We supply inspection sets to fish farms, harbour crews and hull surveyors, and sell them with our own hand controller, tether and charger. We need the vehicle for these sets: a tethered, battery-powered underwater camera vehicle (ROV).

1. Volume: 3,000 a year.
2. Depth: 100 m in fresh or sea water, IP68. The change between the two waters is made from outside.
3. One person carries and launches it: at most 5.2 kg in air, and 430 x 370 x 160 mm with the tether off.
4. The pilot must be able to look straight up, straight down and to either side, hold that view, and move sideways without turning.
5. Speed ahead: 1.3 m/s in still water.
6. Running time: 1.5 h of mixed inspection work on one charge.
7. 4K video, and at least 5,000 lumens of light. Recordings go on a microSD card that is changed by hand.
8. Our tether is 4 mm thick, has one twisted pair and breaks at 1,000 N. The vehicle must survive that pull straight aft, and none of it may reach the plug.
9. The tether's plug is M12 x 1 with six pins. Our controller puts 12 V on the pair. Our charger gives 12.8 V, 5 A through the same connector.
10. Customers' grippers and samplers hang under the belly on four M4 screws at 48 x 22 mm, and pull down with up to 100 N. Their six-pin plug has an M14 x 1 thread.
11. Thrust must stop when the link is lost. No outside pin may be live when the tether is unplugged.
12. A damaged propeller is changed on deck with a screwdriver, without opening anything sealed.

The maker builds small marine equipment, with moulded and machined parts. Stamping dies do not pay at this volume. Assembly is by hand, and every vehicle is leak-tested.

# The design

**Aiming the camera with the whole vehicle**

Need 4 decides the layout. A tilting camera would look up and down, but it needs a domed window and a drive, and it still gives no sideways motion. If the vehicle itself can take any attitude, the camera can be fixed behind a small flat window. That asks for control of all six motions, so at least six fixed propellers. Eight would add two ducts and 140 W of load, so I take six.

Two lie lengthwise on the shoulders, 222 mm apart, for surge and yaw. Four stand steeply, canted 30 degrees. The front pair leans inboard at the top and the rear pair outboard. The opposite leans matter. With the centre of gravity on the hull's axis, the front units act on a roll lever of 118 mm and the rear ones on 78 mm. If T is one propeller's thrust, I get 1.66 T of sway with no roll. With all four leaning inboard the rear lever is 53 mm and only 0.55 T is left. The sway leaves a yaw moment of 108 mm x T, and the shoulder pair can answer with 222 mm x T.

Buoyancy must not fight this, so its centre lies close to the centre of gravity. I estimate a righting height of 2.3 mm in the sea: 45 N x 2.3 mm = 0.10 N m, which the rear pair holds with about 0.4 N each.

**One thruster, six times**

A dry motor needs a shaft seal against 1.0 MPa, six times over. I let the water in instead: a brushless outer-rotor motor with sealed windings, on a 4 mm stainless shaft in two polymer sleeves. There is no gearbox. The propeller is 61 mm across with 38 mm pitch, in a duct that narrows to 63 mm behind it, and its tips clear by 1.2 mm. At that pitch it takes 0.1 N m at 4,500 rpm, which is the motor's rating; the peak is 0.18 N m. The controller therefore governs the speed. Shaft power is 0.1 x 471 = 47 W from about 70 W of supply. I estimate 13 to 18 N of thrust at standstill.

In forward thrust the rotor bell runs on one sleeve's flange: 18 N / 58 mm² = 0.3 MPa. In reverse a collar runs on the other. Ducts, motor carriers, propellers, pod caps and tail cones are moulded in PA6-GF30, since six thrusters a vehicle pay for the moulds. The tail cone comes off with three screws and the propeller with two more, which answers need 12.

**Keeping 100 m of water out**

I could make the outer body the pressure vessel. But a flat 100 mm panel of 2 mm plastic would see 0.287 x 1.0 x (100/2)² = 720 MPa. So the fairing is flooded, and everything dry but the lamps sits in one round hull. The fairing is three PC-ABS mouldings of 2 mm: upper shell, lower shell and nose.

The hull tube is 6061-T6, 100 mm outside with a 2.5 mm wall. Hoop stress is 1.0 x 50 / 2.5 = 20 MPa, against a yield of 240 MPa. Buckling governs: even an endless tube of this section holds to 2 x 69,000 / 0.91 x (2.5/97.5)³ = 2.6 MPa, and mine is only 144 mm long. The ends are A356 castings with turned spigots, each with two O-rings squeezed 20%. They are painted, and four anodes protect their machined faces. The window is 5 mm toughened glass over an 18 mm wide opening: 0.75 x 1.0 x (18/5)² = 10 MPa, against a bending strength of 120 MPa.

The tube displaces only 1.13 litres, so three foam blocks fill the room between hull and fairing. Two steel weights stay inside. Two more sit in a belly recess and come off for fresh water. Their four M4 inserts are the tool mount. They are set from inside, so that a pull draws their flanges onto the bosses: 25 N each.

**The tether's pull**

The cord is looped round the post of a cast tail wing, which is also the carrying handle. A slack bight leads from there to the plug. A wing screwed only to sheet metal would put 1,000 N on a 44 mm lever into a 3 mm plate. So a cast tail beam stands under the wing and bolts straight to the hull's rear cover.

At the wing's front screw the beam's two legs, 14.5 mm high, and the 7 mm pad between them see 38 N m / 590 mm³ plus the direct pull, about 67 MPa. A356 yields at 165 MPa in T6, a temper that must still be specified. If the beam hinges on the lower edge of its feet, each M5 screw there takes 1,000 x 43.5 / 11 / 2 = 2.0 kN, or 140 MPa; even the softest A4 class yields at 210 MPa. From the cover the pull reaches the frame plate through two M4 screws, 500 N each.

That plate is 3 mm 5052, laser-cut with eleven bent tabs. It carries the hull, thrusters, lamps, nose and tether socket, and needs no die.

**Power and leads**

Nine 21700 cells give 10.8 V and 156 Wh. At full throttle the motors draw 6 x 6.5 = 39 A, the lamps about 4.4 A and camera and modem 0.5 A, just inside the pack's lasting 45 A at 10.8 V. On a low pack, or with a tool that draws 2 A, that margin is gone, and the control board holds the throttles back. If every motor peaks at once with everything else on, 77 A flow. The pack stands 80 A for 2 s, and the control board turns the throttles down after 1 s.

Wet connectors at the thrusters would make changing one easy, but add six more joints to seal. I run each lead unbroken through a compression penetrator instead. The rear cover has twelve M8 ports: six thrusters, two lamps, two sockets, a relief valve and a depth sensor. The leads lie in channels in the foam.

The compass sits in the nose, as far from the pack as the hull allows, and is corrected by the measured current. The camera, modem, stators, magnet rings, pack and fittings are bought.

**Closing it up**

The thrusters and lamps are built first. The canted thrusters, the lamps and the rear cover go onto the frame plate, where the leads are pulled through and their nuts done up. Tray, battery and boards follow. The tube slides on, then the front end with the camera, whose leads have enough slack to be plugged in beforehand. A vacuum drawn through the relief valve checks every sealed joint of the hull; the lamps are leak-tested before they go on. Then come tail beam, foam, nose, upper shell, shoulder thrusters, wing and belly.

**Against the brief**

1. Volume: met in the choice of processes; not costed.
2. Depth: tube and window hold by the sums above. The end castings, the lamps, sealing and IP68 are to be tested. A foam grade that keeps its volume at 1.0 MPa has still to be chosen. The outer weights come off from outside, but I estimate up to 55 g of spare buoyancy and 5 to 7 degrees off level before tank trimming.
3. Size and mass: met, at most 387 x 331 x 143 mm and 4.6 kg.
4. Attitude and sway: met in the layout; holding a view is to be tested.
5. Speed: to be tested. With 0.03 m² of front and an assumed drag coefficient of 0.6, 1.3 m/s takes 16 N. The shoulder pair gives 26 to 36 N at standstill, less under way.
6. Running time: to be tested. 1.5 h allows 104 W on average, and full lamps take 48 W of that. Full throttle on all six empties the pack in about 20 minutes.
7. Picture and card: met, with a 4K camera. Light: missed by my sum. The two LEDs give 6,000 lumens, but sin² 62° - sin² 48° = 23% of that lands on the bezels' black bores, which leaves about 4,600 before other losses. The bores must be flared and polished, or the LEDs be brighter, and the light then tested. The card sits behind a hand-turned hatch under the nose. The flat window narrows the 166 degree lens to about 96 degrees in water, and the lamps must stay dimmed in air, where 24 W each can make them hot enough to burn a hand. The control board must therefore hold them by itself to 1 W each whenever the depth sensor reads less than 0.3 m of water or gives no reading; this rule isn't in the model yet. That depth is only 0.03 bar on a 30 bar sensor, and weather alone can shift the air's pressure as much, so it is counted from the reading at each waking. A lamp has about 0.005 m² of surface, so at 10 W/m²K I estimate 1 / (10 x 0.005) = 20 K above the air. The price is that they stay dim in the top 0.3 m of water too, and after a waking under water until the vehicle is 0.3 m deeper. Before release, the lamps' warmth at 1 W and the switching are to be measured.
8. Tether pull: screws and beam, the latter in T6, hold it by calculation. The whole path, and that the bight stays slack, are to be tested.
9. Connector and charger: met. The socket is M12 x 1 with six pins, 12 V on the pair wakes the vehicle, and the charger's 5 A pass two pins a pole and a 7 A fuse.
10. Tools: the fit is met, with four M4 at 48 x 22 mm and an M14 x 1 socket. The belly shell under 100 N is to be tested.
11. Safety: met in the circuit. A lost link opens the thrust rail, and only the controller's 12 V wakes the vehicle. A diode keeps the charge pins dead, and the tool socket is fed from the thrust rail.
12. Propeller: met.

The price of the unbroken leads is that changing a whole thruster opens the hull. The sleeves' wear at 4,500 rpm in sandy water also needs a life test.

design.py (build123d, millimetres) builds the pieces and their assembly, and ends with product, the parts list, where each made piece names the folder of its shop programs. Its other words: bodies: what moves as one, the first standing still; joins: how the copies of a body hold; joints: a tree, each at 0 in the pose drawn; cables: drawn only; order: each copy with the way it comes from, and how far; show: about six seconds of the product at work; yearly: how many are made in a year; spec: the ratings, loads, sizes and flows of such a product; drives: what moves each axis; balances: it walks, flies, swims or balances. Part 1 of 3:

FILE: design.py
"""Tethered observation ROV with six ducted thrusters: a flooded moulded fairing round a dry aluminium hull.

Vehicle frame: x to port, y aft from the nose, z up from the lamps' axes.
Thruster frame: z along the flow from the duct's inlet, x toward its foot.
"""

import functools
import math
from bisect import bisect

from build123d import *


# Fairing. Body rows: y, half width, top, bottom. Cheek rows: y, centre x, half width, height above and below the seam.
NOSE_Y, TAIL_Y = -3, 378
BODY_ROWS = [(8, 43, 15, -30), (25, 63, 27, -42), (55, 78, 39, -55), (100, 88, 50, -65), (160, 93, 56, -68), (220, 91, 53, -65), (280, 81, 44, -53), (330, 61, 30, -38), (362, 34, 13, -23)]
CHEEK_Y = 32
CHEEK_ROWS = [(39, 69, 20, 15, 15), (51, 74, 35, 23, 23), (70, 78, 48, 29, 27), (100, 77, 55, 34, 29), (135, 70, 53, 40, 28), (175, 57, 46, 42, 24), (205, 45, 39, 34, 20)]
FULL_TOP, FULL_BELLY = 2.2, 2.5
SPINE_X, SPINE_STEP, SPINE_EDGE = 40, 1.5, 1
WALL = 2
SEAM_GAP = 0.4
SEAM_FRONT_Z, SEAM_REAR_Z, SEAM_RAMP = 0, -5, (112, 141)
BROW_SEAM = [(0, 36), (20, 37.2), (42, 42.5), (61, 50), (82, 58), (103, 64), (125, 69), (145, 73)]
LIFT = 68
CHIN_SLOTS, CHIN_PITCH, CHIN_Z, CHIN_SLOT = 7, 7.5, -34.5, (3.2, 7)
VENTS, VENT_PITCH, VENT_W, VENT_Y = 4, 8.5, 2.4, (258, 274)
PYLON_SEAM_Y, PYLON_SEAM = 258, (0.8, 0.5)  # width, depth
RECESS_Y, RECESS_MOUTH = 7, (35.5, 17.5, 30, 14.5)
LAMP_X, LAMP_Y, LAMP_NECK_D = 96, 60.5, 30
LAMP_BOWL = [(62, 81, 111, 15), (59, 79.5, 116, 17), (53, 78.5, 119.5, 18.5), (43, 77.8, 121, 20), (28, 77.2, 122, 21.5)]  # y, inner x, outer x, half height
SCALLOP_R = 32.5
SHELL_SCREWS = [(66, 64), (79, 180), (68, 262), (30, 337)]
NOSE_SCREW, NOSE_TAB_Y, NOSE_TAB_W = (70.5, -12), 50, 9
WEIGHT_SIZE, WEIGHT_PITCH, BALLAST_AT = (20, 66, 4), 48, (55, 104, -40)
MOUNT_Y, MOUNT_Z, MOUNT_PITCH = 175, -61.8, 22  # the seat for the sea-water weights or a tool
INSERT_KNURL, INSERT_HOLE, INSERT_L, INSERT_FLANGE, INSERT_BOSS = 6, 5.6, 5, (8, 0.8), 12
DRAFT, SHUT_OFF = 0.6, 3  # on walls; on edges where a mould's halves shut on each other
CORNER_R, BOSS_R, SEAT_R = WALL / 2, 0.6, 0.3  # between walls; at a boss's root; round the seat of a screw, nut or weight
WALL_RUN = 50  # a corner longer than this lies between walls, a shorter one round a boss
OUTLET_WAY_R, INLET_WAY_R = 35, 35.4  # the shells' openings, at the rims of the front and the rear ducts

# Thrusters: the middle of each inlet on the port side, and the lean of its axis toward +x.
FRONT_AT, FRONT_LEAN = (135, 126.5, -5), -30
REAR_AT, REAR_LEAN = (75.5, 314.5, -33), 30
SHOULDER_AT, SHOULDER_FOOT = (111, 205.5, 40), 235
DUCT_R, DUCT_L, DUCT_CROWN, THROAT_R, THROAT_Z = 35.4, 39, 11, 31.5, 32.5
POD_R, POD_NOSE, POD_TIP = 14.7, -33, 65
ARMS, ARM_H, ARM_W, ARM_PAD_W, ARM_R, ARM_SCREW_Z = 3, 7.5, 2.8, 6.2, 32.5, 3.8
LEAD_ARM_W, LEAD_ARM_LUG, LEAD_ARM_SCREW_Z = 7.2, (4.6, 11.5), 9
BLADES, BLADE_R, BLADE_PITCH, BLADE_Z = 3, 30.5, 38, 19  # at this pitch a propeller takes the motor's rated 0.1 N m at 4500 rpm
PAD_R, PAD_Z, PAD_PITCH, PAD_RIB = 44, 23.5, 12, 5
KEEL_R, KEEL_W, KEEL_Z = 50, 7, 24.5
PIN_PITCH, PIN_D, PIN_L, PIN_HOLE_D = 21, 2.5, 2.5, 2.6
GUARD_SCREW = (98, 19, 35.3)  # angle from the foot, height, radius
LEAD_D, LEAD_Z, LEAD_BEND = 4, 3, 12
CLAMP_W, CLAMP_END, CLAMP_RIDGE = 4.2, 25, (22, 1.6, 0.6)  # the ridge's place, width and bite
SHAFT_D, SHAFT_Z = 4, (-5.5, 28)
SLEEVE_D, SLEEVE_L, SLEEVE_FLANGE, TUBE_D, TUBE_Z = 5.5, 4, (9.5, 0.75), 8, (1, 22)
STATOR_D, STATOR_Z, ROTOR_D, ROTOR_Z = 20, (10, 20), 26, (8.5, 25)
BELL_SPIGOT_D, BELL_Z, HUB_Z, HUB_SCREW_R = 23.6, (22.9, 28), (8.3, 30), 7.5
FLUSH_D, FLUSH_R, FLUSH_TURNS = 3.2, 6.5, (60, 120, 240, 300)
ROOT_R, CUP_R, BELL_CHAMFER = 0.8, 0.7, 0.6  # at arms, tube and blades; in the propeller's cup, and on the bell under it
HUB_RIM, GATE_PIP_D = 1.6, 2.2
KNURL_D, KNURL_Z, BELL_SPIGOT_PLAY = 4.08, 23.1, 0.05
COLLAR_D, COLLAR_Z = 8, (-4.9, 0.1)
ESC_BOARD, ESC_PARTS, ESC_Z, BED_Z, POTTING_Z, CAP_WALL, CAP_NOTCH = (20, 1), (16, 3.5), -20, -23.5, -7, 1.7, (4.6, 4)
PHASE_D, PHASE_HOLE_D, PHASE_HOLE_R = 1.5, 4.2, 7.2
CONE_Z, CONE_WAIST, STRUT_END = THROAT_Z, 37, 38.8
EYE_R, EYE_D, EYE_T, EYE_LUG_H = 28.7, 5.4, 2, 5

# Wing. Post rows: z, centre y, half width, half chord.
WING_AT, WING_SIZE = (0, 340, 57), (109, 35, 12.5)
POST_ROWS = [(24, 321, 12, 18), (32, 324, 11.5, 16.5), (42, 331, 10.5, 14), (50, 336, 10.5, 13.5), (57, 339, 11.5, 14)]
WING_SCREWS = (313, 329)

# Tail beam: it takes the tether's pull from the wing's foot to the hull's rear cover
BEAM_LEG, BEAM_FOOT, BEAM_PAD, BEAM_HIGH = (17, 24), (37, 10), (300, 341, 7), 23  # x; outer x, length; y, y, thickness
BEAM_SCREW, BEAM_SEAT, BEAM_DRAFT = (29.5, 24), (10, 9), 2  # x, z from the hull's axis; spot-face, grip

# Pressure hull
HULL_Z, HULL_D, HULL_Y = -8, 100, (88, 232)
LAND_D, SPIGOT_L, SPIGOT_BORE, SEAL_D, SEAL_CORD, SEAL_GROOVE, SEAL_AT = 95, 16, 85, 91, 2.5, 3.15, (7, 12)
SPIGOT_PLAY, HOUSING_Y = 0.08, 12
TUBE_MOUTH, TUBE_LEAD_IN, TUBE_NOTCH = (96.4, 3), 2, (2.1, 3)
DOWEL, DOWEL_AT, DOWEL_TOP, DOWEL_HOLE_L = (2, 5), 1.6, 49.8, 3.2
HOUSING_ROWS = [(12, 33, 17.5, 3.6), (26, 38, 28.5, 2.9), (42, 43, 37.5, 2.4), (62, 47.5, 45, 2.1), (88, 50, 50, 2)]
HOUSING_ROOM = [(21, 30, 18.5, 3), (42, 38, 32.7, 2.35), (64, 41.2, 40.2, 2), (88, 41.8, 41.6, 2), (106, 42.4, 42.4, 2)]
COVER_Y, COVER_END, COVER_END_D, COVER_NECK = 264, 6.5, 88, (46, 240)
EAR_X, EAR_SCREW_X, EAR_Y, EAR_T = 65, 59, (81, 239), 9
ANODE, ANODE_SEAT = (9, 6), (12, 7.5)  # flats, length; spot-face, and the lug's thickness there
PORT_PITCH, PORT_ROW_Z = 18, 4.5
PORTS = [(s * PORT_PITCH * x, PORT_ROW_Z + PORT_PITCH * z) for x, z in ((0.5, 0), (1.5, 0), (0.5, -1), (1.5, -1), (0.5, -2), (0.5, 1)) for s in (1, -1)]
TRAY_SCREW, TRAY_TAB_W = (28, 23), 22
CAMERA_Y, CAMERA_TOP, CAMERA_SCREW_X, BRACKET_SCREW_X = 66, 15, 14, 31
PRONG_X, PRONG_W, PRONG_L = 12, 12, 40

# Window, belly stubs and tether socket
FRAME_RIM, FRAME_Y, WINDOW = (54, 25), 6.5, (42, 18)
GLASS, WINDOW_SEAL = (52, 28, 5), (47.5, 23.5, 1.5)
FRAME_SCREWS = [(s * 29.5, z) for s in (1, -1) for z in (-5, 5)]
HATCH_Y, HATCH_D, HATCH_RIM_D, HATCH_END_Z = 54.5, 27, 29.5, -65
HATCH_SEAT_Z, HATCH_PAD, CARD_PORT_THREAD, HATCH_THREAD = -43, (19, 17.5), 18, 22
STUB_Y, STUB_D, STUB_END_Z = 325, 22, -65
STUB_SEAT_Z, STUB_FLOOR, STUB_THREAD, STUB_FLAT = -34.5, 2.5, 18, 8.3
SOCKET_Z, SOCKET_TAB_Y, SOCKET_END_Y, SOCKET_THREAD = -9, 362, 385, 12

# Frame plate and tray
PLATE_T, PLATE_Z, PLATE_BEND = 3, 2, 3
LAMP_FACE_Y, LAMP_END_Y, LAMP_SCREW, LAMP_LEAD_Z, GLAND_L = 68.5, 87, (7, -7.5), 10, 7
LAMP_D, LAMP_THREAD, LAMP_ROOM, LAMP_GLASS, LAMP_SEAL = 35, 33, (25.8, 8), (31, 3), (26, 1.5)
TRAY_T, TRAY_Z, TRAY_W, TRAY_Y, TRAY_SKIRT, SKIRT_Y = 1.5, 9, 73, (76, 216), 15, (107, 209)
PACK_L, PACK_Y, CELL_D, CELL_PITCH = 146, 146, 21.3, 21.6
PACK_PAD, PACK_PAD_Y, PAD_SQUEEZE = (43, 130, 8), 146, 2
SADDLE_Y, SADDLE_T, SADDLE_D, SADDLE_TOP, TRAY_NOSE = 93, 6, 84.6, 21, (53, 103)
STANDOFF_L, STANDOFF_X, BOARD_T = 6, 28, 1.6
POWER_BOARD, CONTROL_BOARD, MODEM_BOARD, COMPASS_BOARD = (78, 62, 178), (60, 38, 126), (50, 24, 92), (32, 13, 30.5)
GAP_PAD, GAP_PAD_Y = (46, 36, 5), 184
OUTLETS, LAMP_OUTLET, ACCESSORY_OUTLET = [(24.5, -14), (24.5, -4), (24.5, 6)], (29.5, 18.3), (-19, -24)
LINK_PLUGS, DEPTH_PLUG, MODEM_PLUG, WAKE_PLUG = (-26.5, 14), (-17.5, 5), (-12, -14), (34, -17.5)
CHARGE_INLET, PACK_PLUG, COMPASS_PLUGS = (-8.9, -4), (10.9, 41, 5), ((14, -14), (0, 2.5))  # the pack's XT90: pitch, mouth, height of its pins
OUTLET_H, SIGNAL_SOCKET_H = 10, 4.3

PITCH = {2: 0.4, 2.5: 0.45, 3: 0.5, 4: 0.7, 5: 0.8, 6: 1, 8: 1.25}
PLATE_TOP = PLATE_Z + PLATE_T
KEEL_SCREWS = (KEEL_Z - PAD_PITCH / 2, KEEL_Z + PAD_PITCH / 2)
KEEL_PINS = (KEEL_Z - PIN_PITCH / 2, KEEL_Z + PIN_PITCH / 2)
WING_FOOT_Z = PLATE_TOP + BEAM_PAD[2]
BASE = (Align.CENTER, Align.CENTER, Align.MIN)
SIDES = (1, -1)


# Curves and bodies that several pieces are cut from


def curve(xs, ys):
    """The natural cubic spline through the points, as a function."""
    h = [b - a for a, b in zip(xs, xs[1:])]
    bend, carry = [0.0] * len(xs), [0.0] * len(xs)
    for i in range(1, len(h)):
        pivot = 2 * (h[i - 1] + h[i]) - h[i - 1] * carry[i - 1]
        carry[i] = h[i] / pivot
        bend[i] = (6 * ((ys[i + 1] - ys[i]) / h[i] - (ys[i] - ys[i - 1]) / h[i - 1]) - h[i - 1] * bend[i - 1]) / pivot
    for i in range(len(h) - 1, 0, -1):
        bend[i] -= carry[i] * bend[i + 1]

    def value(x):
        i = min(max(bisect(xs, x) - 1, 0), len(h) - 1)
        b = (x - xs[i]) / h[i]
        a = 1 - b
        return a * ys[i] + b * ys[i + 1] + ((a**3 - a) * bend[i] + (b**3 - b) * bend[i + 1]) * h[i] ** 2 / 6

    return value


def ease(x, start, end):
    t = min(max((x - start) / (end - start), 0), 1)
    return t * t * (3 - 2 * t)


def slope(degrees):
    return math.tan(math.radians(degrees))


def inset(size, y, wall):
    """A profile's size at y, taken in by a wall that is measured square to the profile."""
    return min(size(y + wall * math.sin(k / 20)) - wall * math.cos(k / 20) for k in range(-30, 31))


def full(angle, power):
    """A point of the unit superellipse."""
    c, s = math.cos(angle), math.sin(angle)
    r = (abs(c) ** power + abs(s) ** power) ** (-1 / power)
    return r * c, r * s


def through(points, closed=False):
    return Edge.make_spline([Vector(p) for p in points], periodic=closed, parameters=list(range(len(points) + closed)))


def body_angle(y):
    return math.acos(min(max(1 - 2 * (y - NOSE_Y) / (TAIL_Y - NOSE_Y), -1), 1))


def body_section(y, wall):
    """The body's outline at y: the raised spine, a step to each side of it, and one curve round flanks and belly."""
    knots = [0, *(body_angle(row[0]) for row in BODY_ROWS), math.pi]
    ends = [(0, 0), (HULL_Z, SEAM_REAR_Z), (HULL_Z, SEAM_REAR_Z)]
    width, top, bottom = (curve(knots, [a, *(row[k + 1] for row in BODY_ROWS), b]) for k, (a, b) in enumerate(ends))
    mid = HULL_Z + (SEAM_REAR_Z - HULL_Z) * ease(y, 0, 100)
    half = inset(lambda v: width(body_angle(v)), y, wall)
    high = inset(lambda v: top(body_angle(v)) - mid, y, wall)
    deep = inset(lambda v: mid - bottom(body_angle(v)), y, wall)
    step = SPINE_STEP * ease(y, 45, 110) * (1 - ease(y, 290, 340))
    ridge, edge = SPINE_X / 91 * (0.75 + 0.25 * ease(-y, -340, -160)) * (1 + 0.12 * ease(-y, -140, -50)), SPINE_EDGE / 91
    crown = lambda u: (1 - abs(u) ** FULL_TOP) ** (1 / FULL_TOP)
    spine = [(half * u, y, mid + high * crown(u)) for u in ((ridge - edge) * k / 3 for k in range(-3, 4))]
    first = math.atan2(crown(ridge + edge), ridge + edge)
    upper = [full(first * (1 - k / 5), FULL_TOP) for k in range(5)]
    lower = [full(-math.pi / 2 * k / 7, FULL_BELLY) for k in range(8)]
    flank = [(half * u, y, mid + (high - step * 1.1) * v) for u, v in upper] + [(half * u, y, mid + deep * v) for u, v in lower]
    flank += [(-x, y, z) for x, y, z in flank[-2::-1]]
    return Wire([through(flank), Edge.make_line(flank[-1], spine[0]), through(spine), Edge.make_line(spine[-1], flank[0])])


@functools.cache
def main_body(wall=0):
    first, last = NOSE_Y + wall + 1.5, TAIL_Y - wall - 0.6
    a, b = body_angle(first), body_angle(last)
    return Solid.make_loft([body_section(NOSE_Y + (TAIL_Y - NOSE_Y) * (1 - math.cos(a + (b - a) * k / 25)) / 2, wall) for k in range(26)])


@functools.cache
def cheek(side, wall=0):
    """The bulge that carries a lamp; it sinks into the body behind the front duct."""
    root = lambda y: math.sqrt(max(y - CHEEK_Y, 0))
    centre = curve([row[0] for row in CHEEK_ROWS], [row[1] for row in CHEEK_ROWS])
    sizes = [curve([0, *(root(row[0]) for row in CHEEK_ROWS)], [0, *(row[k] for row in CHEEK_ROWS)]) for k in (2, 3, 4)]
    sections, a, b = [], root(CHEEK_Y + wall + 0.8), root(CHEEK_ROWS[-1][0])
    for k in range(16):
        y = CHEEK_Y + (a + (b - a) * k / 15) ** 2
        outer = inset(lambda v: centre(v) + sizes[0](root(v)), y, wall)
        inner = -inset(lambda v: sizes[0](root(v)) - centre(v), y, wall)
        high, deep = (inset(lambda v: size(root(v)), y, wall) for size in sizes[1:])
        mid = SEAM_FRONT_Z + (SEAM_REAR_Z - SEAM_FRONT_Z) * ease(y, 88, 168)
        ring = [(-math.cos(j * math.pi / 8), math.sin(j * math.pi / 8)) for j in range(16)]
        sections.append(Wire([through([(side * ((outer + inner) / 2 + u * (outer - inner) / 2), y, mid + v * (high if v > 0 else deep)) for u, v in ring], closed=True)]))
    return Solid.make_loft(sections)


@functools.cache
def skin(wall=0):
    """The fairing as one solid; with a wall, the room inside it."""
    return main_body(wall).fuse(cheek(1, wall), cheek(-1, wall))


def turned(*points, at=Plane.XY):
    """A solid of revolution from (radius, height) corners; a list among them is a smooth curve."""
    runs = [[Vector(r, 0, z) for r, z in (p if isinstance(p, list) else [p])] for p in points]
    edges = []
    for run, following in zip(runs, runs[1:] + runs[:1]):
        if len(run) > 1:
            edges.append(Edge.make_spline(run))
        if (run[-1] - following[0]).length > 1e-6:
            edges.append(Edge.make_line(run[-1], following[0]))
    return Solid.revolve(Face(Wire(edges)), 360, Axis.Z).transform_shape(at.reverse_transform)


def rod(start, way, d, length, draft=0):
    """A pin or hole of diameter d at its start; it widens by the draft."""
    at = Plane(origin=start, z_dir=way)
    return Solid.make_cone(d / 2, d / 2 + length * slope(draft), length, at) if draft else Solid.make_cylinder(d / 2, length, at)


def block(x, y, z):
    """A box between two values on each axis."""
    return Solid.make_box(abs(x[1] - x[0]), abs(y[1] - y[0]), abs(z[1] - z[0]), Plane((min(x), min(y), min(z))))


def prism(points, way):
    return Solid.extrude(Face(Wire.make_polygon(points)), way)


def ruled(*outlines):
    return Solid.make_loft([Wire.make_polygon(points) for points in outlines], ruled=True)


def wedge(x, y, z, draft):
    """A box whose four sides lean out by the draft from z[0] to z[1]."""
    grow = abs(z[1] - z[0]) * slope(draft)
    return ruled(*([(x[0] - g, y[0] - g, h), (x[1] + g, y[0] - g, h), (x[1] + g, y[1] + g, h), (x[0] - g, y[1] + g, h)] for g, h in zip((0, grow), z)))


def tapped(start, way, d, thread, depth):
    """A blind tapped hole, with the drill's point."""
    core = (d - PITCH[d]) / 2
    return turned((0, -0.01), (d / 2, -0.01), (d / 2, thread), (core, thread), (core, depth), (0, depth + 0.6 * core), at=Plane(origin=start, z_dir=way))


def both_sides(half):
    return half + [(-x, y) for x, y in half[::-1]]


def shrunk(points, by):
    """A counter-clockwise polygon with every side moved in."""
    out = []
    for before, here, after in zip(points[-1:] + points, points, points[1:] + points[:1]):
        a, b = (Vector(p[1] - q[1], q[0] - p[0]).normalized() for p, q in ((before, here), (here, after)))
        move = (a + b) * (by / (1 + a.dot(b)))
        out.append((here[0] + move.X, here[1] + move.Y))
    return out


def drafted(points, *levels):
    """A polygon lofted through levels of (height, how far its sides are moved in)."""
    return ruled(*([(x, y, z) for x, y in shrunk(points, by)] for z, by in levels))


def inside_corners(part, shortest=20, turn=45):
    """Each run of edges, of that length at least, where two faces meet in a hollow corner that turns by so many degrees or more."""
    sides, hollow = {}, []
    for face in part.faces():
        for edge in face.edges():
            sides.setdefault(edge, []).append((face, edge))
    for (face, edge), (other, _) in (pair for pair in sides.values() if len(pair) == 2):
        if any(face.normal_at(edge @ t).get_signed_angle(other.normal_at(edge @ t), edge % t) < -turn for t in (0.1, 0.5, 0.9)):
            hollow.append(edge)
    return [[edge for edge in hollow if run.distance_to(edge @ 0.5) < 0.01] for run in Wire.combine(hollow) if run.length > shortest]


def round_axis(shape, count, first=0):
    return [shape.rotate(Axis.Z, first + 360 * k / count) for k in range(count)]


def across(y, x=0, z=0):
    """The plane across the vehicle at y: its own z runs aft, its own y down."""
    return Plane(origin=(x, y, z), x_dir=(1, 0, 0), z_dir=(0, 1, 0))


def oval(y, x, z, half_width, half_height, power=2):
    return Wire([through([(x + half_width * u, y, z + half_height * v) for u, v in (full(k * math.pi / 12 + math.pi / 2, power) for k in range(24))], closed=True)])


def canted(at, lean, side):
    c, s = math.cos(math.radians(lean)), math.sin(math.radians(lean))
    return Plane(origin=(side * at[0], at[1], at[2]), x_dir=(-side * c, 0, s), z_dir=(side * s, 0, c))


def shoulder(side):
    c, s = math.cos(math.radians(SHOULDER_FOOT)), math.sin(math.radians(SHOULDER_FOOT))
    return Plane(origin=(side * SHOULDER_AT[0], *SHOULDER_AT[1:]), x_dir=(side * c, 0, s), z_dir=(0, 1, 0))


FRONT = {s: canted(FRONT_AT, FRONT_LEAN, s) for s in SIDES}
REAR = {s: canted(REAR_AT, REAR_LEAN, s) for s in SIDES}
SHOULDER = {s: shoulder(s) for s in SIDES}


# Fairing


def ahead_of_brow(shift):
    """All that lies ahead of the seam round the nose, moved aft by shift."""
    line = [Vector(-x, y + shift, -90) for x, y in BROW_SEAM[:0:-1]] + [Vector(x, y + shift, -90) for x, y in BROW_SEAM]
    corners = [line[-1], Vector(line[-1].X, -40, -90), Vector(line[0].X, -40, -90), line[0]]
    return Solid.extrude(Face(Wire([Edge.make_spline(line), *(Edge.make_line(a, b) for a, b in zip(corners, corners[1:]))])), (0, 0, 180))


def beyond_seam(way, shift):
    """All that lies above (1) or below (-1) the side seam, moved up by shift."""
    line = [(-60, SEAM_FRONT_Z), (SEAM_RAMP[0], SEAM_FRONT_Z), (SEAM_RAMP[1], SEAM_REAR_Z), (440, SEAM_REAR_Z)]
    return prism([(-200, y, z + shift) for y, z in line] + [(-200, 440, way * 130), (-200, -60, way * 130)], (400, 0, 0))


def post_outline(z, y, half_width, half_chord, play=0):
    return Wire([through([((half_width + play) * math.sin(k * math.pi / 8), y + (half_chord + play) * math.cos(k * math.pi / 8), z) for k in range(16)], closed=True)])


def socket_notch():
    radius = 8
    return Solid.extrude(Face(Wire([
        Edge.make_three_point_arc((radius, 366, SEAM_REAR_Z), (0, 366, SEAM_REAR_Z + radius - 3.5), (-radius, 366, SEAM_REAR_Z)),
        Edge.make_line((-radius, 366, SEAM_REAR_Z), (0.1 - radius, 366, SOCKET_Z)),
        Edge.make_three_point_arc((0.1 - radius, 366, SOCKET_Z), (0, 366, SOCKET_Z + 0.1 - radius), (radius - 0.1, 366, SOCKET_Z)),
        Edge.make_line((radius - 0.1, 366, SOCKET_Z), (radius, 366, SEAM_REAR_Z))])), (0, 45, 0))


def scallops(wall):
    """The hollows that lead water past the upper shell, out of the front ducts and into the middle ones."""
    outlets = [rod(FRONT[s].from_local_coords((0, 0, 20)), FRONT[s].z_dir, 2 * (SCALLOP_R + wall), 90) for s in SIDES]
    return outlets + [turned((0, 25), [(SCALLOP_R + wall, 25), (SCALLOP_R + wall, -5), (SCALLOP_R - 4 + wall, -25), (SCALLOP_R - 16 + wall, -46)], (0, -46), at=SHOULDER[s]) for s in SIDES]


DUCT_WAY_R = DUCT_R + 0.6


def duct_way(plane):
    """The room of a canted duct, run on past both its ends."""
    return rod(plane.from_local_coords((0, 0, -30)), plane.z_dir, 2 * DUCT_WAY_R, 110)


def duct_shadow(plane, height, r, reach):
    """What a duct's rim sweeps as a shell comes straight over it, and a slot from there out through the flank; both widen toward the seam."""
    rim, grow = plane.from_local_coords((0, 0, height)), abs(reach) * slope(SHUT_OFF) / plane.z_dir.Z
    ends = [(Plane(rim + Vector(0, 0, z), plane.x_dir, plane.z_dir), size) for z, size in ((0, r), (reach, r + grow))]
    outlines = [Wire([Edge.make_three_point_arc((0, -size), (size, 0), (0, size)), *Wire.make_polygon([(0, size), (-size, size), (-size, -size), (0, -size)], close=False).edges()]).moved(at.location) for at, size in ends]
    return Solid.make_loft(outlines, ruled=True)


def outlet_shadow(side):
    return duct_shadow(FRONT[side], DUCT_L + 0.3, OUTLET_WAY_R, -60)


def inlet_shadow(side):
    return duct_shadow(REAR[side], -0.3, INLET_WAY_R, 50)


def rear_intake(side):
    return rod(REAR[side].from_local_coords((0, 0, 0.5)), -REAR[side].z_dir, 2 * SCALLOP_R, 40)


@functools.cache
def upper_openings():
    cuts = [socket_notch(), Solid.make_loft([post_outline(z, *POST_ROWS[0][1:], play) for z, play in ((10, 0.3), (45, 0.9))])]
    cuts += [wedge((x - VENT_W / 2, x + VENT_W / 2), VENT_Y, (40, 52), 1) for x in ((k - (VENTS - 1) / 2) * VENT_PITCH for k in range(VENTS))]
    cuts += [wedge((x - 1, x + 1), (347, 357), (8, 30), 1) for x in (-6, 0, 6)]  # air vents in the tail
    for s in SIDES:
        cuts += [outlet_shadow(s), duct_way(REAR[s])]
        y = SHOULDER_AT[1]
        notch = [(s * 76.5, y - 0.3), (s * 120, y - 0.3), (s * 120, y + DUCT_L + 0.3), (s * 78.5, y + DUCT_L + 0.3)]
        cuts.append(drafted(notch[::s], (-10, -0.55), (40, 0)))
    return cuts


def pylon_seams():
    """The seam behind each middle duct's pylon, moulded as a groove"""
    (wide, deep), y, x, front = PYLON_SEAM, PYLON_SEAM_Y, 78.5, SHOULDER_AT[1] + DUCT_L - 1
    outline = [(x, front), (x + wide, front), (x + wide, y - wide), (100, y - wide), (100, y), (x, y)]
    return [drafted([(s * u, v) for u, v in outline][::s], (-10, 0.15), (30, -0.2)) - main_body(deep) for s in SIDES]


@functools.cache
def upper_outside():
    return (skin() - ahead_of_brow(SEAM_GAP / 2) - beyond_seam(-1, SEAM_GAP / 2)).cut(*scallops(0))


def upper_bosses():
    # Posts that stand on the frame plate and take the shell screws
    posts = [rod((s * x, y, PLATE_TOP), (0, 0, 1), 6.6, 45, DRAFT) for x, y in SHELL_SCREWS for s in SIDES]
    pilots = [rod((s * x, y, PLATE_TOP), (0, 0, 1), 2.8, 45, -0.5) for x, y in SHELL_SCREWS for s in SIDES]
    return [post - pilot for post, pilot in zip(posts, pilots)]


@functools.cache
def upper_room():
    return skin(WALL).cut(*scallops(WALL), *upper_bosses())


@functools.cache
def make_upper_shell():
    with BuildPart() as shell:
        add(upper_outside())
        add(upper_room(), mode=Mode.SUBTRACT)
        add(upper_openings(), mode=Mode.SUBTRACT)
        for corner in inside_corners(shell.part, WALL_RUN, turn=35):
            fillet(corner, CORNER_R)
        for corner in inside_corners(shell.part):
            fillet(corner, BOSS_R)
        add(pylon_seams(), mode=Mode.SUBTRACT)
    return shell.part


def lower_wells(wall):
    # Wells for the shell screws and for the accessory socket
    floor = PLATE_Z - 2.5
    wells = [rod((s * x, y, floor + 2.5 * bool(wall)), (0, 0, -1), 7.4 + 1.6 * wall, 70, DRAFT) for x, y in SHELL_SCREWS for s in SIDES]
    return wells + [rod((0, STUB_Y, STUB_SEAT_Z + STUB_FLOOR * bool(wall)), (0, 0, -1), STUB_D + 0.6 + 2 * wall, 20, 1)]


def stub_hole():
    """Its flat keeps the accessory socket from turning."""
    start = STUB_SEAT_Z + STUB_FLOOR + 1
    return rod((0, STUB_Y, start), (0, 0, -1), STUB_THREAD + 0.3, STUB_FLOOR + 2) & block((-STUB_D, STUB_FLAT + 0.1), (STUB_Y - STUB_D, STUB_Y + STUB_D), (start, STUB_END_Z))


@functools.cache
def lower_openings():
    cuts = [socket_notch(), rod((0, HATCH_Y, -40), (0, 0, -1), HATCH_D + 1.2, 25, 1), stub_hole()]
    cuts += [rod((s * x, y, PLATE_Z + 1), (0, 0, -1), 3.9, 5) for x, y in SHELL_SCREWS for s in SIDES]
    cuts += [wedge((x - 1.3, x + 1.3), (276, 296), (-38, -60), 1) for x in (-15, -7.5, 0, 7.5, 15)]  # flood slots
    for s in SIDES:
        cuts += [duct_way(FRONT[s]), inlet_shadow(s), rear_intake(s)]
    return cuts


BALLAST_SCREWS = [(s * BALLAST_AT[0], BALLAST_AT[1] + t * WEIGHT_PITCH / 2) for s in SIDES for t in SIDES]
MOUNT_SCREWS = [(s * WEIGHT_PITCH / 2, MOUNT_Y + t * MOUNT_PITCH / 2) for t in SIDES for s in SIDES]
MOUNT_HALF = (WEIGHT_SIZE[1] / 2 + 0.5, (MOUNT_PITCH + WEIGHT_SIZE[0]) / 2 + 0.5)


def ballast_bosses():
    return [(rod((x, y, BALLAST_AT[2]), (0, 0, -1), 8.4, 20, DRAFT) - rod((x, y, BALLAST_AT[2]), (0, 0, -1), 3.5, 20, -0.5)) & main_body(WALL / 2) for x, y in BALLAST_SCREWS]


def mount_recess(wall):
    """The seat under the centre of gravity; with a wall, its back."""
    wide, long = (v + wall for v in MOUNT_HALF)
    seat = wedge((-wide, wide), (MOUNT_Y - long, MOUNT_Y + long), (MOUNT_Z + wall, -75), 2)
    return seat.fillet(wall, seat.edges().group_by(Axis.Z)[1]) if wall else seat


def insert_bosses():
    return [rod((x, y, MOUNT_Z + INSERT_L), (0, 0, -1), INSERT_BOSS, INSERT_L - WALL / 2, DRAFT) for x, y in MOUNT_SCREWS]


def insert_holes():
    """They narrow toward the seat, so that a pull on the screws draws the inserts tighter."""
    return [rod((x, y, MOUNT_Z + INSERT_L), (0, 0, -1), INSERT_HOLE, INSERT_L, -DRAFT) for x, y in MOUNT_SCREWS]


@functools.cache
def lower_outside():
    return skin() - ahead_of_brow(SEAM_GAP / 2) - beyond_seam(1, -SEAM_GAP / 2)


@functools.cache
def make_lower_shell():
    with BuildPart() as shell:
        add(lower_outside())
        add(skin(WALL), mode=Mode.SUBTRACT)
        add([well & main_body(WALL / 2) for well in [*lower_wells(WALL), mount_recess(WALL)]] + ballast_bosses() + insert_bosses())
        fillet(sum(inside_corners(shell.part, WALL_RUN), []), CORNER_R)
        fillet(sum(inside_corners(shell.part), []), BOSS_R)
        add([*lower_wells(0), mount_recess(0)], mode=Mode.SUBTRACT)
        fillet(sum(inside_corners(shell.part), []), SEAT_R)
        add(insert_holes() + lower_openings(), mode=Mode.SUBTRACT)
    return shell.part


def lamp_bowl(side, wall):
    """The recess in front of a lamp; with a wall, its back."""
    moves = [(wall * back, wall * out) for back, out in ((0.85, 0.7), (0.55, 0.9), (0.2, 1), (0, 1), (0, 1))]
    return Solid.make_loft([oval(y + back, side * (a + b) / 2, 0, (b - a) / 2 + out, h + out) for (y, a, b, h), (back, out) in zip(LAMP_BOWL, moves)])


def window_recess():
    """The bevel from the window's frame out to a barrel-shaped mouth."""
    def outline(y, side, crown, x, z):
        points = [(x, z), (0, crown), (-x, z), (-side, 0), (-x, -z), (0, -crown), (x, -z), (side, 0), (x, z)]
        return Wire([Edge.make_three_point_arc(*((u, y, HULL_Z + v) for u, v in points[k : k + 3])) for k in range(0, 8, 2)])

    x, z = FRAME_RIM[0] / 2 + 0.2, FRAME_RIM[1] / 2 + 0.2
    tight = (x + 0.1, z + 0.1, x, z)
    flare = lambda k: [a + (b - a) * k for a, b in zip(tight, RECESS_MOUTH)]
    return Solid.make_loft([outline(RECESS_Y + 3, *tight), outline(RECESS_Y, *tight), outline(RECESS_Y - 3.5, *flare(1)), outline(RECESS_Y - 10.5, *flare(2))], ruled=True)


@functools.cache
def nose_openings():
    slots = [Solid.extrude(Face(oval(4, (k - (CHIN_SLOTS - 1) / 2) * CHIN_PITCH, CHIN_Z, CHIN_SLOT[0] / 2, CHIN_SLOT[1] / 2, 3)), (0, 24, 0)) for k in range(CHIN_SLOTS)]
    return [window_recess(), *slots, *(rod((s * LAMP_X, LAMP_Y - 3, 0), (0, 1, 0), LAMP_NECK_D + 1, 8) for s in SIDES)]


def nose_bosses():
    x, z = NOSE_SCREW
    return [rod((s * x, NOSE_TAB_Y, z), (0, -1, 0), 6, 32, DRAFT) - rod((s * x, NOSE_TAB_Y, z), (0, -1, 0), 2.3, 32, -0.5) for s in SIDES]


@functools.cache
def nose_room():
    """The hollow, rounded behind the cheeks' creases."""
    room = skin(WALL) & block((-150, 150), (-10, BROW_SEAM[-1][1] + 2), (-80, 80))
    room = room.fillet(CORNER_R + WALL, sum(inside_corners(room, turn=20), []))
    return room.cut(block((-70, 70), (-10, RECESS_Y + 1.5), (-50, 40)), *(lamp_bowl(s, WALL) for s in SIDES), *nose_bosses())


@functools.cache
def nose_outside():
    """The nose as a solid, with the backs of the lamp bowls and the screw bosses that reach aft under the shells."""
    behind = [lamp_bowl(s, WALL + 0.5) & cheek(s, WALL + 0.3) for s in SIDES] + [rod((s * NOSE_SCREW[0], NOSE_TAB_Y + 1, NOSE_SCREW[1]), (0, -1, 0), 9, 8) for s in SIDES]
    return (skin() & ahead_of_brow(-SEAM_GAP / 2)).fuse(*behind).cut(*(lamp_bowl(s, 0) for s in SIDES))


@functools.cache
def make_nose():
    with BuildPart() as nose:
        add(nose_outside())
        add(nose_room(), mode=Mode.SUBTRACT)
        add(nose_openings(), mode=Mode.SUBTRACT)
        fillet(sum(inside_corners(nose.part, WALL_RUN), []), CORNER_R)
        fillet(sum(inside_corners(nose.part), []), BOSS_R)
    return nose.part


@functools.cache
def wing_body():
    """Blade, swept post and the foot that stands on the tail beam."""
    span, chord, thick = WING_SIZE
    turns = [math.radians(a) for a in range(-84, 85, 12)]
    blade = Solid.make_loft([Wire([through([(span / 2 * math.sin(t), WING_AT[1] + chord / 2 * math.cos(t) ** 0.9 * math.cos(k * math.pi / 8), WING_AT[2] + thick / 2 * math.cos(t) ** 0.7 * math.sin(k * math.pi / 8)) for k in range(16)], closed=True)]) for t in turns])
    foot = [(z, *POST_ROWS[0][1:]) for z in (WING_FOOT_Z, 16, 20)]
    return blade.fuse(Solid.make_loft([post_outline(*row) for row in foot + POST_ROWS]))


def make_wing():
    with BuildPart() as wing:
        add(wing_body())
        add([tapped((0, y, WING_FOOT_Z), (0, 0, 1), 5, 12, 16) for y in WING_SCREWS], mode=Mode.SUBTRACT)
    return wing.part


BEAM_BOLTS = [(s * BEAM_SCREW[0], COVER_Y + BEAM_SEAT[1], HULL_Z + BEAM_SCREW[1]) for s in SIDES]


def beam_casting(stock=0):
    """Two tapering legs with a foot each, and the pad between them; the stock lies on the underside and the feet's faces."""
    (inner, outer), (wide, long), (first, last, _) = BEAM_LEG, BEAM_FOOT, BEAM_PAD
    front, back, low, top = COVER_Y - stock, COVER_Y + long, PLATE_TOP - stock, PLATE_TOP + BEAM_HIGH
    lean = lambda points, high: drafted(points, (low, -stock * slope(BEAM_DRAFT)), (high, (high - PLATE_TOP) * slope(BEAM_DRAFT)))
    face = front - BEAM_HIGH * slope(BEAM_DRAFT)
    leg = lean([(inner, face), (wide, face), (wide, back), (outer, back), (outer, last), (inner, last)], top)
    leg &= prism([(0, front - 5, low), (0, last, low), (0, last, WING_FOOT_Z + 1), (0, back + 2, top), (0, front - 5, top)], (50, 0, 0))
    return lean([(-inner - 2, first), (inner + 2, first), (inner + 2, last), (-inner - 2, last)], WING_FOOT_Z).fuse(leg, leg.mirror(Plane.YZ))


def make_tail_beam():
    with BuildPart() as beam:
        add(beam_casting())
        add(block((-50, 50), (COVER_Y - 5, COVER_Y), (0, 40)), mode=Mode.SUBTRACT)
        add([rod(at, (0, 1, 0), BEAM_SEAT[0], 3) for at in BEAM_BOLTS] + [rod(at, (0, -1, 0), 5.5, BEAM_SEAT[1]) for at in BEAM_BOLTS], mode=Mode.SUBTRACT)
        add([rod((0, y, PLATE_TOP), (0, 0, 1), 6, BEAM_PAD[2]) for y in WING_SCREWS], mode=Mode.SUBTRACT)
    return beam.part


# Thruster


def duct_ring():
    """The barrel, with seats for the motor carrier's arms and three lugs for the tail cone's struts."""
    outside = [(34.3, 0.7), (35.05, 4), (DUCT_R, DUCT_CROWN), (35, 25), (33.9, DUCT_L - 0.6)]
    low, lug_w, lug_top = THROAT_Z - EYE_LUG_H, *LEAD_ARM_LUG
    seat = lambda wide, top: wedge((25, ARM_R + 0.1), (-wide / 2 - 0.15, wide / 2 + 0.15), (top, -1), DRAFT)
    with BuildPart() as ring:
        add(turned((32.7, 0), (33.6, 0), outside, (33.4, DUCT_L), (32.6, DUCT_L), (THROAT_R, THROAT_Z), (31.9, 3)))
        add(round_axis(rod((EYE_R, 0, low), (0, 0, 1), EYE_D - 0.4, EYE_LUG_H, 2), ARMS, 180))
        add(round_axis(wedge((EYE_R, THROAT_R + 0.8), (-1.6, 1.6), (low, THROAT_Z), 2), ARMS, 180))
        add(round_axis(rod((EYE_R, 0, THROAT_Z), (0, 0, -1), 1.7, EYE_LUG_H, 0.5), ARMS, 180), mode=Mode.SUBTRACT)
        add([seat(LEAD_ARM_W, ARM_H), seat(lug_w, lug_top + 0.2), *round_axis(seat(ARM_PAD_W, ARM_H), ARMS)[1:]], mode=Mode.SUBTRACT)
        add(wedge((25, ARM_R + 0.6), (-1.7, 1.7), (ARM_H, -1), DRAFT), mode=Mode.SUBTRACT)  # room for the stub of the carrier's gate
    return ring.part


ARM_SCREW_R, ARM_SCREW_SEAT_D = 34.3, 4.6
ARM_SCREWS_AT = [(360 * k / ARMS, ARM_SCREW_Z if k else LEAD_ARM_SCREW_Z) for k in range(ARMS)]  # angle from the foot, height


def at_arm_screws(*outline):
    """A hole of that outline, (radius, distance from the duct's axis), at each arm's screw."""
    return [turned(*outline, at=Plane(origin=(0, 0, z), z_dir=(1, 0, 0))).rotate(Axis.Z, turn) for turn, z in ARM_SCREWS_AT]


def arm_screw_holes():
    seat = ARM_SCREW_SEAT_D / 2
    return at_arm_screws((0, ARM_R - 0.5), (1.25, ARM_R - 0.5), (1.25, ARM_SCREW_R), (seat, ARM_SCREW_R), (seat, 37), (0, 37))


def foot_pin(x, y, z):
    """One of the two pins that set a duct on its tab of the frame plate."""
    r = PIN_D / 2
    return turned((0, -0.5), (r, -0.5), (r, PIN_L - 0.4), (r - 0.4, PIN_L), (0, PIN_L), at=Plane(origin=(x, y, z), z_dir=(1, 0, 0)))


def lead_way(start, end):
    # The open groove that the motor's lead lies in
    r = LEAD_D / 2 + 0.25
    top = [(start, -r, LEAD_Z), (start, 0, LEAD_Z + r), (start, r, LEAD_Z)]
    sides = [top[2], (start, r + 0.1, -1), (start, -r - 0.1, -1), top[0]]
    return Solid.extrude(Face(Wire([Edge.make_three_point_arc(*top), *(Edge.make_line(a, b) for a, b in zip(sides, sides[1:]))])), (end - start, 0, 0))


@functools.cache
def canted_duct_moulding():
    with BuildPart() as duct:
        add(duct_ring())
        for s in SIDES:  # ribbed bosses for the frame plate's tab
            y = s * PAD_PITCH / 2
            add(rod((PAD_R, y, PAD_Z), (-1, 0, 0), 6, 11.5, 1))
            add([rod((PAD_R, s * PIN_PITCH / 2, PAD_Z), (-1, 0, 0), PIN_D + 1, 12.5, 1), foot_pin(PAD_R, s * PIN_PITCH / 2, PAD_Z)])
            add(ruled(*([(x, y - t, PAD_Z - h), (x, y + t, PAD_Z - h), (x, y + t, PAD_Z + h), (x, y - t, PAD_Z + h)] for x, t, h in ((32.5, 1.5, PAD_RIB + 0.2), (PAD_R, 1.3, PAD_RIB)))))
        add(ruled(*([(x, -PIN_PITCH / 2, PAD_Z - t), (x, PIN_PITCH / 2, PAD_Z - t), (x, PIN_PITCH / 2, PAD_Z + t), (x, -PIN_PITCH / 2, PAD_Z + t)] for x, t in ((32.2, 1.2), (PAD_R - 0.5, 1)))))
        add([rod((PAD_R, s * PAD_PITCH / 2, PAD_Z), (-1, 0, 0), 2.3, 10, -0.5) for s in SIDES], mode=Mode.SUBTRACT)
        add(lead_way(25, 40), mode=Mode.SUBTRACT)
    return duct.part


def make_canted_duct():
    with BuildPart() as duct:
        add(canted_duct_moulding())
        add(arm_screw_holes(), mode=Mode.SUBTRACT)
    return duct.part


def on_shoulder(points):
    """Points of the port side's (x, z), in the middle thruster's frame."""
    return [tuple(SHOULDER[1].to_local_coords(Vector(x, SHOULDER_AT[1], z)))[:2] for x, z in points]


def pylon_pocket():
    return drafted(on_shoulder([(89, -0.9), (93.2, 8.7), (102.5, 6), (91.6, 0.8)]), (3, 0.45), (DUCT_L + 1, 0))


def keel_holes():
    """Pilots for the tab's screws, a coring between them, and the well that leads to the wide arm's screw."""
    pilots = [rod((KEEL_R, 0, z), (-1, 0, 0), 2.3, 16, -0.5) for z in KEEL_SCREWS]
    slot = wedge((-1.5, 1.5), (-2.8, 2.8), (KEEL_R - 15.5, KEEL_R), 0.7).transform_shape(Plane(origin=(0, 0, KEEL_Z), x_dir=(0, 1, 0), z_dir=(1, 0, 0)).reverse_transform)
    return [*pilots, slot, rod((ARM_SCREW_R + 0.7, 0, LEAD_ARM_SCREW_Z), (1, 0, 0), ARM_SCREW_SEAT_D - 0.6, KEEL_R - ARM_SCREW_R, DRAFT)]


def pin_corings(reach=0):
    """Wedges that core the keel beside each of its pins; with a reach, they run on out of the keel."""
    section = lambda x, z, near, far, high: [(x, -near, z - high), (x, -far, z - high), (x, -far, z + high), (x, -near, z + high)]
    rows = [(KEEL_R - 13, 1.5, 2.6, 1.5), (KEEL_R, 1.3, 4.4, 1.8)] + [(KEEL_R + reach, 1.3, 4.4, 1.8)] * bool(reach)
    return [ruled(*(section(x, z, *sizes) for x, *sizes in rows)) for z in KEEL_PINS]


def guard_plane():
    turn, z = math.radians(-GUARD_SCREW[0]), GUARD_SCREW[1]
    return Plane(origin=(0, 0, z), z_dir=(math.cos(turn), math.sin(turn), 0))


def guard_hole():
    """The tapped hole for a propeller guard."""
    return rod(guard_plane().from_local_coords((0, 0, THROAT_R - 1)), guard_plane().z_dir, 2, 6)


@functools.cache
def middle_duct_moulding():
    """A middle duct: its pylon fills a notch in the upper shell and runs out into the flank."""
    sections = []
    for z, flank, draft in ((0.6, 91.9, 0.15), (DUCT_CROWN, 91.9, 0), (DUCT_L - 0.6, 89.2, 0.3)):
        fairing = on_shoulder([(103, 7.4), (116, 6.6), (flank + 11.5, 3.5), (flank + 4, -0.3), (flank, SEAM_REAR_Z + 0.3), (86.7, SEAM_REAR_Z + 0.3), (86.5, -2.3)])
        outline = shrunk([(33, KEEL_W / 2), (33, -KEEL_W / 2 - 1), *fairing, (KEEL_R, -KEEL_W / 2), (KEEL_R, KEEL_W / 2)], draft)
        sections.append([(x, y, z) for x, y in outline[:-2]] + [(KEEL_R, y, z) for x, y in outline[-2:]])
    with BuildPart() as duct:
        add(ruled(*sections) - rod((0, 0, -1), (0, 0, 1), 66.4, DUCT_L + 2))
        add([duct_ring(), *(foot_pin(KEEL_R, 0, z) for z in KEEL_PINS)])
        add([pylon_pocket(), *keel_holes(), *pin_corings(), lead_way(25, 55)], mode=Mode.SUBTRACT)
    return duct.part


def make_port_duct():
    with BuildPart() as duct:
        add(middle_duct_moulding())
        add([*arm_screw_holes(), rod((ARM_SCREW_R, 0, LEAD_ARM_SCREW_Z), (1, 0, 0), ARM_SCREW_SEAT_D, KEEL_R - ARM_SCREW_R), guard_hole()], mode=Mode.SUBTRACT)
    return duct.part


def make_starboard_duct():
    with BuildPart() as duct:
        add(make_port_duct())
        mirror(about=Plane.XZ, mode=Mode.REPLACE)
    return duct.part

def cap_tongue(side):
    """One of two that centre the pod cap."""
    floor, bore = ARM_H - 2, POD_R - 1.8
    ring = turned((bore - 1.4, -3), (bore - 0.05, -3), (bore, 0), (bore + 0.4, 0), (bore + 0.4, floor + 1), (bore - 3, floor + 1), (bore - 3, floor), (bore - 1.55, floor))
    ring = ring.fillet(ROOT_R, [edge for (edge,) in inside_corners(ring) if edge.center().Z > 1])
    return (ring & wedge((-5.5, 5.5), (5, 15), (-3, floor + 1), 1)).rotate(Axis.Z, 90 - 90 * side)


def carrier_moulding():
    """Hub, bearing tube and three arms in one; the wide arm carries the lead, and has its screw in a lug above it."""
    pad, arm, lead, (lug_w, lug_top) = ARM_PAD_W / 2, ARM_W / 2, LEAD_ARM_W / 2, LEAD_ARM_LUG
    slim = [(13.5, -arm), (24, -arm), (27, -pad), (ARM_R, -pad), (ARM_R, pad), (27, pad), (24, arm), (13.5, arm)]
    wide = [(13.2, -lead), (ARM_R, -lead), (ARM_R, lead), (13.2, lead)]
    lug = [(25.5, -lug_w / 2), (ARM_R, -lug_w / 2), (ARM_R, lug_w / 2), (25.5, lug_w / 2)]
    tube, floor = TUBE_D / 2, ARM_H - 2
    with BuildPart() as carrier:
        add(turned((2.6, TUBE_Z[0]), (tube + 0.2, TUBE_Z[0]), (tube + 0.3, floor), (POD_R - 1.9, floor), (POD_R - 1.8, 0), (POD_R - 0.1, 0), (POD_R, ARM_H), (tube + 1.2, ARM_H), (tube + 1.15, STATOR_Z[0]),
                   (tube - 0.02, STATOR_Z[0]), (tube - 0.13, TUBE_Z[1] - 0.3), (tube - 0.35, TUBE_Z[1]), (2.6, TUBE_Z[1]), (2.5, STATOR_Z[0])))
        fillet([edge for (edge,) in inside_corners(carrier.part) if edge.center().Z < STATOR_Z[0] - 1], ROOT_R)
        add([drafted(outline, (0, 0.12), (ARM_H, 0)).rotate(Axis.Z, 120 * k) for k, outline in enumerate((wide, slim, slim))])
        fillet([edge for (edge,) in inside_corners(carrier.part, ARM_H - 1) if edge.center().Z < ARM_H], ROOT_R)
        add([drafted(lug, (ARM_H, 0), (lug_top, 0.06)), *(cap_tongue(s) for s in SIDES)])
        add([lead_way(11, 40), rod((-PHASE_HOLE_R, 0, TUBE_Z[0]), (0, 0, 1), PHASE_HOLE_D, STATOR_Z[0])], mode=Mode.SUBTRACT)
    return carrier.part


def make_carrier():
    with BuildPart() as carrier:
        add(carrier_moulding())
        add(rod((0, 0, 0), (0, 0, 1), SLEEVE_D, TUBE_Z[1] + 1), mode=Mode.SUBTRACT)
        add(at_arm_screws((0, ARM_R), (0.85, ARM_R), (0.85, ARM_R - 6), (0, ARM_R - 6.5)), mode=Mode.SUBTRACT)
    return carrier.part


def cap_body(wall):
    """The pod's round end; with a wall, the room inside."""
    r, waist = POD_R - 0.25 - wall, POD_NOSE + 16.5
    dome = [(r * math.cos(math.radians(a)) if a < 90 else 0, waist - (16.5 - wall) * math.sin(math.radians(a))) for a in range(0, 91, 15)]
    top = 1 if wall else 0
    return turned((0, top), (r + 0.25, top), dome)


def cap_notches():
    """Under the wide arm for the lead; opposite, for pouring the potting and for the collar's key."""
    wide, deep = CAP_NOTCH
    return [block((10, POD_R + 0.5), (-CLAMP_W / 2, CLAMP_W / 2), (-2, 1)), wedge((-16, -10), (-wide / 2, wide / 2), (-deep, 1), SHUT_OFF)]


def lead_clamp():
    """A finger that shuts the wide arm's groove. Its ridge pinches the lead, so that neither pull nor bending reaches the potting."""
    (x, d, bite), level, bed = CLAMP_RIDGE, PHASE_HOLE_R + LEAD_BEND, LEAD_Z - LEAD_D / 2
    outline = [(12.5, -2.5), (POD_R, -2.5), (level, -1), (CLAMP_END, -0.8), (CLAMP_END, bed), (level, bed), (15.5, 0.3), (12.5, -1.5)]
    return [prism([(u, -CLAMP_W / 2, v) for u, v in outline], (0, CLAMP_W, 0)), rod((x, -CLAMP_W / 2, bed + bite - d / 2), (0, 1, 0), d, CLAMP_W)]


def make_pod_cap():
    with BuildPart() as cap:
        add(cap_body(0))
        add(cap_notches(), mode=Mode.SUBTRACT)
        add(lead_clamp())
        add(cap_body(CAP_WALL), mode=Mode.SUBTRACT)
    return cap.part


def cone_body(wall):
    """The pod's pointed end; with a wall, the room inside."""
    tip, r = POD_TIP - 2 * wall, POD_R - 0.1 - wall
    ogive = [(1 + (r - 1) * (1 - 0.03 * k - 0.97 * k**2.1), CONE_WAIST + (tip - CONE_WAIST) * k) for k in (0, 0.2, 0.4, 0.6, 0.8, 1)]
    foot = CONE_Z - bool(wall)
    return turned((0, foot), (r + 0.1, foot), ogive, (0, tip))


def cone_holes():
    """The screw holes in the struts' eyes, and the vent that lets the cone flood."""
    return [*round_axis(rod((EYE_R, 0, CONE_Z), (0, 0, 1), 2.4, EYE_T), ARMS, 180), rod((0, 0, POD_TIP), (0, 0, -1), 0.8, 5, 1)]


def make_tail_cone():
    """The cone with its three thin struts; it comes off from outside and leaves the propeller free."""
    end = EYE_R - EYE_D / 2
    strut = [(POD_R - 2, -1.4), (17, -1.4), (22, -1.1), (end + 0.3, -1.6), (end + 0.3, 1.6), (22, 1.1), (17, 1.4), (POD_R - 2, 1.4)]
    with BuildPart() as cone:
        add(cone_body(0))
        add(round_axis(drafted(strut, (CONE_Z, 0), (STRUT_END, 0.3)), ARMS, 180))
        add(round_axis(rod((EYE_R, 0, CONE_Z), (0, 0, 1), EYE_D, EYE_T, -1), ARMS, 180))
        add([cone_body(CAP_WALL), *cone_holes()], mode=Mode.SUBTRACT)
    return cone.part


BLADE_ROWS = [(12, 12.5, 2.4), (17, 17, 2.2), (22, 21, 1.9), (27, 22, 1.6), (31, 17, 1.4)]  # radius, width seen along the axis, thickness


def blade_rise(r):
    return -BLADE_PITCH / (2 * math.pi * r)


def handed(shape, hand):
    """One left-hand blade's shape, for all blades of a propeller."""
    return round_axis(shape if hand < 0 else shape.mirror(Plane.XZ), BLADES, 60)


def under_blades(hand):
    """All that lies under the blades' chords."""
    sections, floor = [], HUB_Z[0] - 3
    for r, width, _ in BLADE_ROWS:
        edge = width / 2 + 1
        sections.append(Wire.make_polygon([(r, -edge, BLADE_Z - blade_rise(r) * edge), (r, edge, BLADE_Z + blade_rise(r) * edge), (r, edge + 1.5, floor), (r, -edge - 1.5, floor)]))
    return handed(Solid.make_loft(sections), hand)


def flush_holes():
    """Through rotor bell and hub: they let the air out of the motor, and the turning hub draws water through it."""
    return [rod((FLUSH_R, 0, BELL_Z[0]), (0, 0, 1), FLUSH_D, HUB_Z[1] - BELL_Z[0]).rotate(Axis.Z, turn) for turn in FLUSH_TURNS]


def propeller(hand):
    """Three blades of constant pitch on a cup that fits over the rotor; under the blades the cup's draft is reversed."""
    sections = []
    for r, width, thick in BLADE_ROWS:
        rise = blade_rise(r)
        lens = [full(math.pi / 2 + k * math.pi / 8, 3) for k in range(16)]
        sections.append(Wire([through([(r, u * width / 2, BLADE_Z + rise * u * width / 2 + v * thick / 2 * math.hypot(1, rise)) for u, v in lens], closed=True)]))
    blade = Solid.make_loft(sections) & rod((0, 0, 0), (0, 0, 1), 2 * BLADE_R, DUCT_L)
    bore = ROTOR_D / 2 + 0.06

    def bladed(hub):
        whole = hub.fuse(*handed(blade, hand))
        return whole.fillet(ROOT_R, sum(inside_corners(whole), []))

    with BuildPart() as screw:
        add(bladed(turned((0, HUB_Z[0]), (POD_R + 0.2, HUB_Z[0]), (POD_R - 0.1, HUB_Z[1] + HUB_RIM), (POD_R - 1.6, HUB_Z[1] + HUB_RIM), (POD_R - 1.7, HUB_Z[1]), (0, HUB_Z[1]))))
        add(under_blades(hand), mode=Mode.SUBTRACT)
        under = bladed(rod((0, 0, HUB_Z[0]), (0, 0, 1), 2 * POD_R - 0.8, HUB_Z[1] - HUB_Z[0], 1))
        add([under & shadow for shadow in under_blades(hand)])
        cup = turned((0, 0), (bore + 0.5, 0), (bore + 0.5, HUB_Z[0] - 0.1), (bore + 0.33, HUB_Z[0] + 0.4), (bore, BELL_Z[1]), (0, BELL_Z[1]))
        add(cup.fillet(CUP_R, cup.edges().group_by(Axis.Z)[-1]), mode=Mode.SUBTRACT)
        add(rod((0, 0, HUB_Z[1]), (0, 0, 1), GATE_PIP_D, HUB_RIM, -5))  # the sprue is cut off at this pip
        add([rod((s * HUB_SCREW_R, 0, BELL_Z[1]), (0, 0, 1), 2.3, 2) for s in SIDES] + flush_holes(), mode=Mode.SUBTRACT)
    return screw.part


def make_right_propeller():
    return propeller(1)


def make_left_propeller():
    return propeller(-1)


def make_rotor_bell():
    spigot, r, (low, high) = (BELL_SPIGOT_D - BELL_SPIGOT_PLAY) / 2, ROTOR_D / 2, BELL_Z
    with BuildPart() as bell:
        add(turned((SHAFT_D / 2, low), (spigot - 0.3, low), (spigot, low + 0.3), (spigot, ROTOR_Z[1]), (r, ROTOR_Z[1]), (r, high - BELL_CHAMFER), (r - BELL_CHAMFER, high), (SHAFT_D / 2, high)))
        add([rod((s * HUB_SCREW_R, 0, low), (0, 0, 1), 2, high - low) for s in SIDES] + flush_holes(), mode=Mode.SUBTRACT)
    return bell.part


def make_shaft():
    """A ground journal, and a knurled seat for the bell."""
    (low, high), r, knurl = SHAFT_Z, SHAFT_D / 2, KNURL_D / 2
    with BuildPart() as shaft:
        add(turned((0, low), (r - 0.3, low), (r, low + 0.3), (r, KNURL_Z), (knurl, KNURL_Z), (knurl, high - 0.3), (knurl - 0.3, high), (0, high)))
    return shaft.part


def make_sleeve():
    """Flanged polymer bearing 4 x 5.5 x 4; the flange lies on z = 0."""
    (flange, thick), r = SLEEVE_FLANGE, SLEEVE_D / 2 + 0.02
    with BuildPart() as sleeve:
        add(turned((2.03, thick), (flange / 2, thick), (flange / 2, 0), (r, 0), (r, thick + 0.3 - SLEEVE_L), (r - 0.2, thick - SLEEVE_L), (2.03, thick - SLEEVE_L)))
    return sleeve.part


def make_collar():
    """DIN 705 A, 4 mm."""
    with BuildPart() as collar:
        add(turned((2.02, COLLAR_Z[0]), (COLLAR_D / 2, COLLAR_Z[0]), (COLLAR_D / 2, COLLAR_Z[1]), (2.02, COLLAR_Z[1])))
        add(rod((0, 0, sum(COLLAR_Z) / 2), (1, 0, 0), 2.5, COLLAR_D), mode=Mode.SUBTRACT)
    return collar.part


def make_stator():
    """Nine wound teeth, sealed in epoxy."""
    with BuildPart() as stator:
        with BuildSketch(Plane.XY.offset(STATOR_Z[0])):
            Circle(STATOR_D / 2)
            with PolarLocations(STATOR_D / 2, 9):
                Rectangle(2.4, 1.4, mode=Mode.SUBTRACT)
            Circle(TUBE_D / 2 + 0.01, mode=Mode.SUBTRACT)
        extrude(amount=STATOR_Z[1] - STATOR_Z[0])
        add(turned((5.5, STATOR_Z[0] - 1.8), (8.7, STATOR_Z[0] - 1.8), (8.7, STATOR_Z[1] + 1.8), (5.5, STATOR_Z[1] + 1.8)))
    return stator.part


def make_rotor():
    """Iron ring with twelve magnets."""
    with BuildPart() as rotor:
        add(turned((BELL_SPIGOT_D / 2, ROTOR_Z[0]), (ROTOR_D / 2, ROTOR_Z[0]), (ROTOR_D / 2, ROTOR_Z[1]), (BELL_SPIGOT_D / 2, ROTOR_Z[1])))
        with BuildSketch(Plane.XY.offset(STATOR_Z[0] - 0.5)):
            with PolarLocations(STATOR_D / 2 + 1.2, 12):
                Rectangle(1.8, 4.2)
        extrude(amount=STATOR_Z[1] - STATOR_Z[0] + 1)
    return rotor.part


def make_speed_controller():
    """A round, bare board: solder pads on the side toward the motor, its parts on the other."""
    with BuildPart() as controller:
        add([rod((0, 0, ESC_Z), (0, 0, -1), *ESC_BOARD), rod((0, 0, ESC_Z - ESC_BOARD[1]), (0, 0, -1), *ESC_PARTS)])
    return controller.part


PHASES = [(-PHASE_HOLE_R + 0.95 * math.cos(math.radians(a)), 0.95 * math.sin(math.radians(a))) for a in (60, 180, 300)]
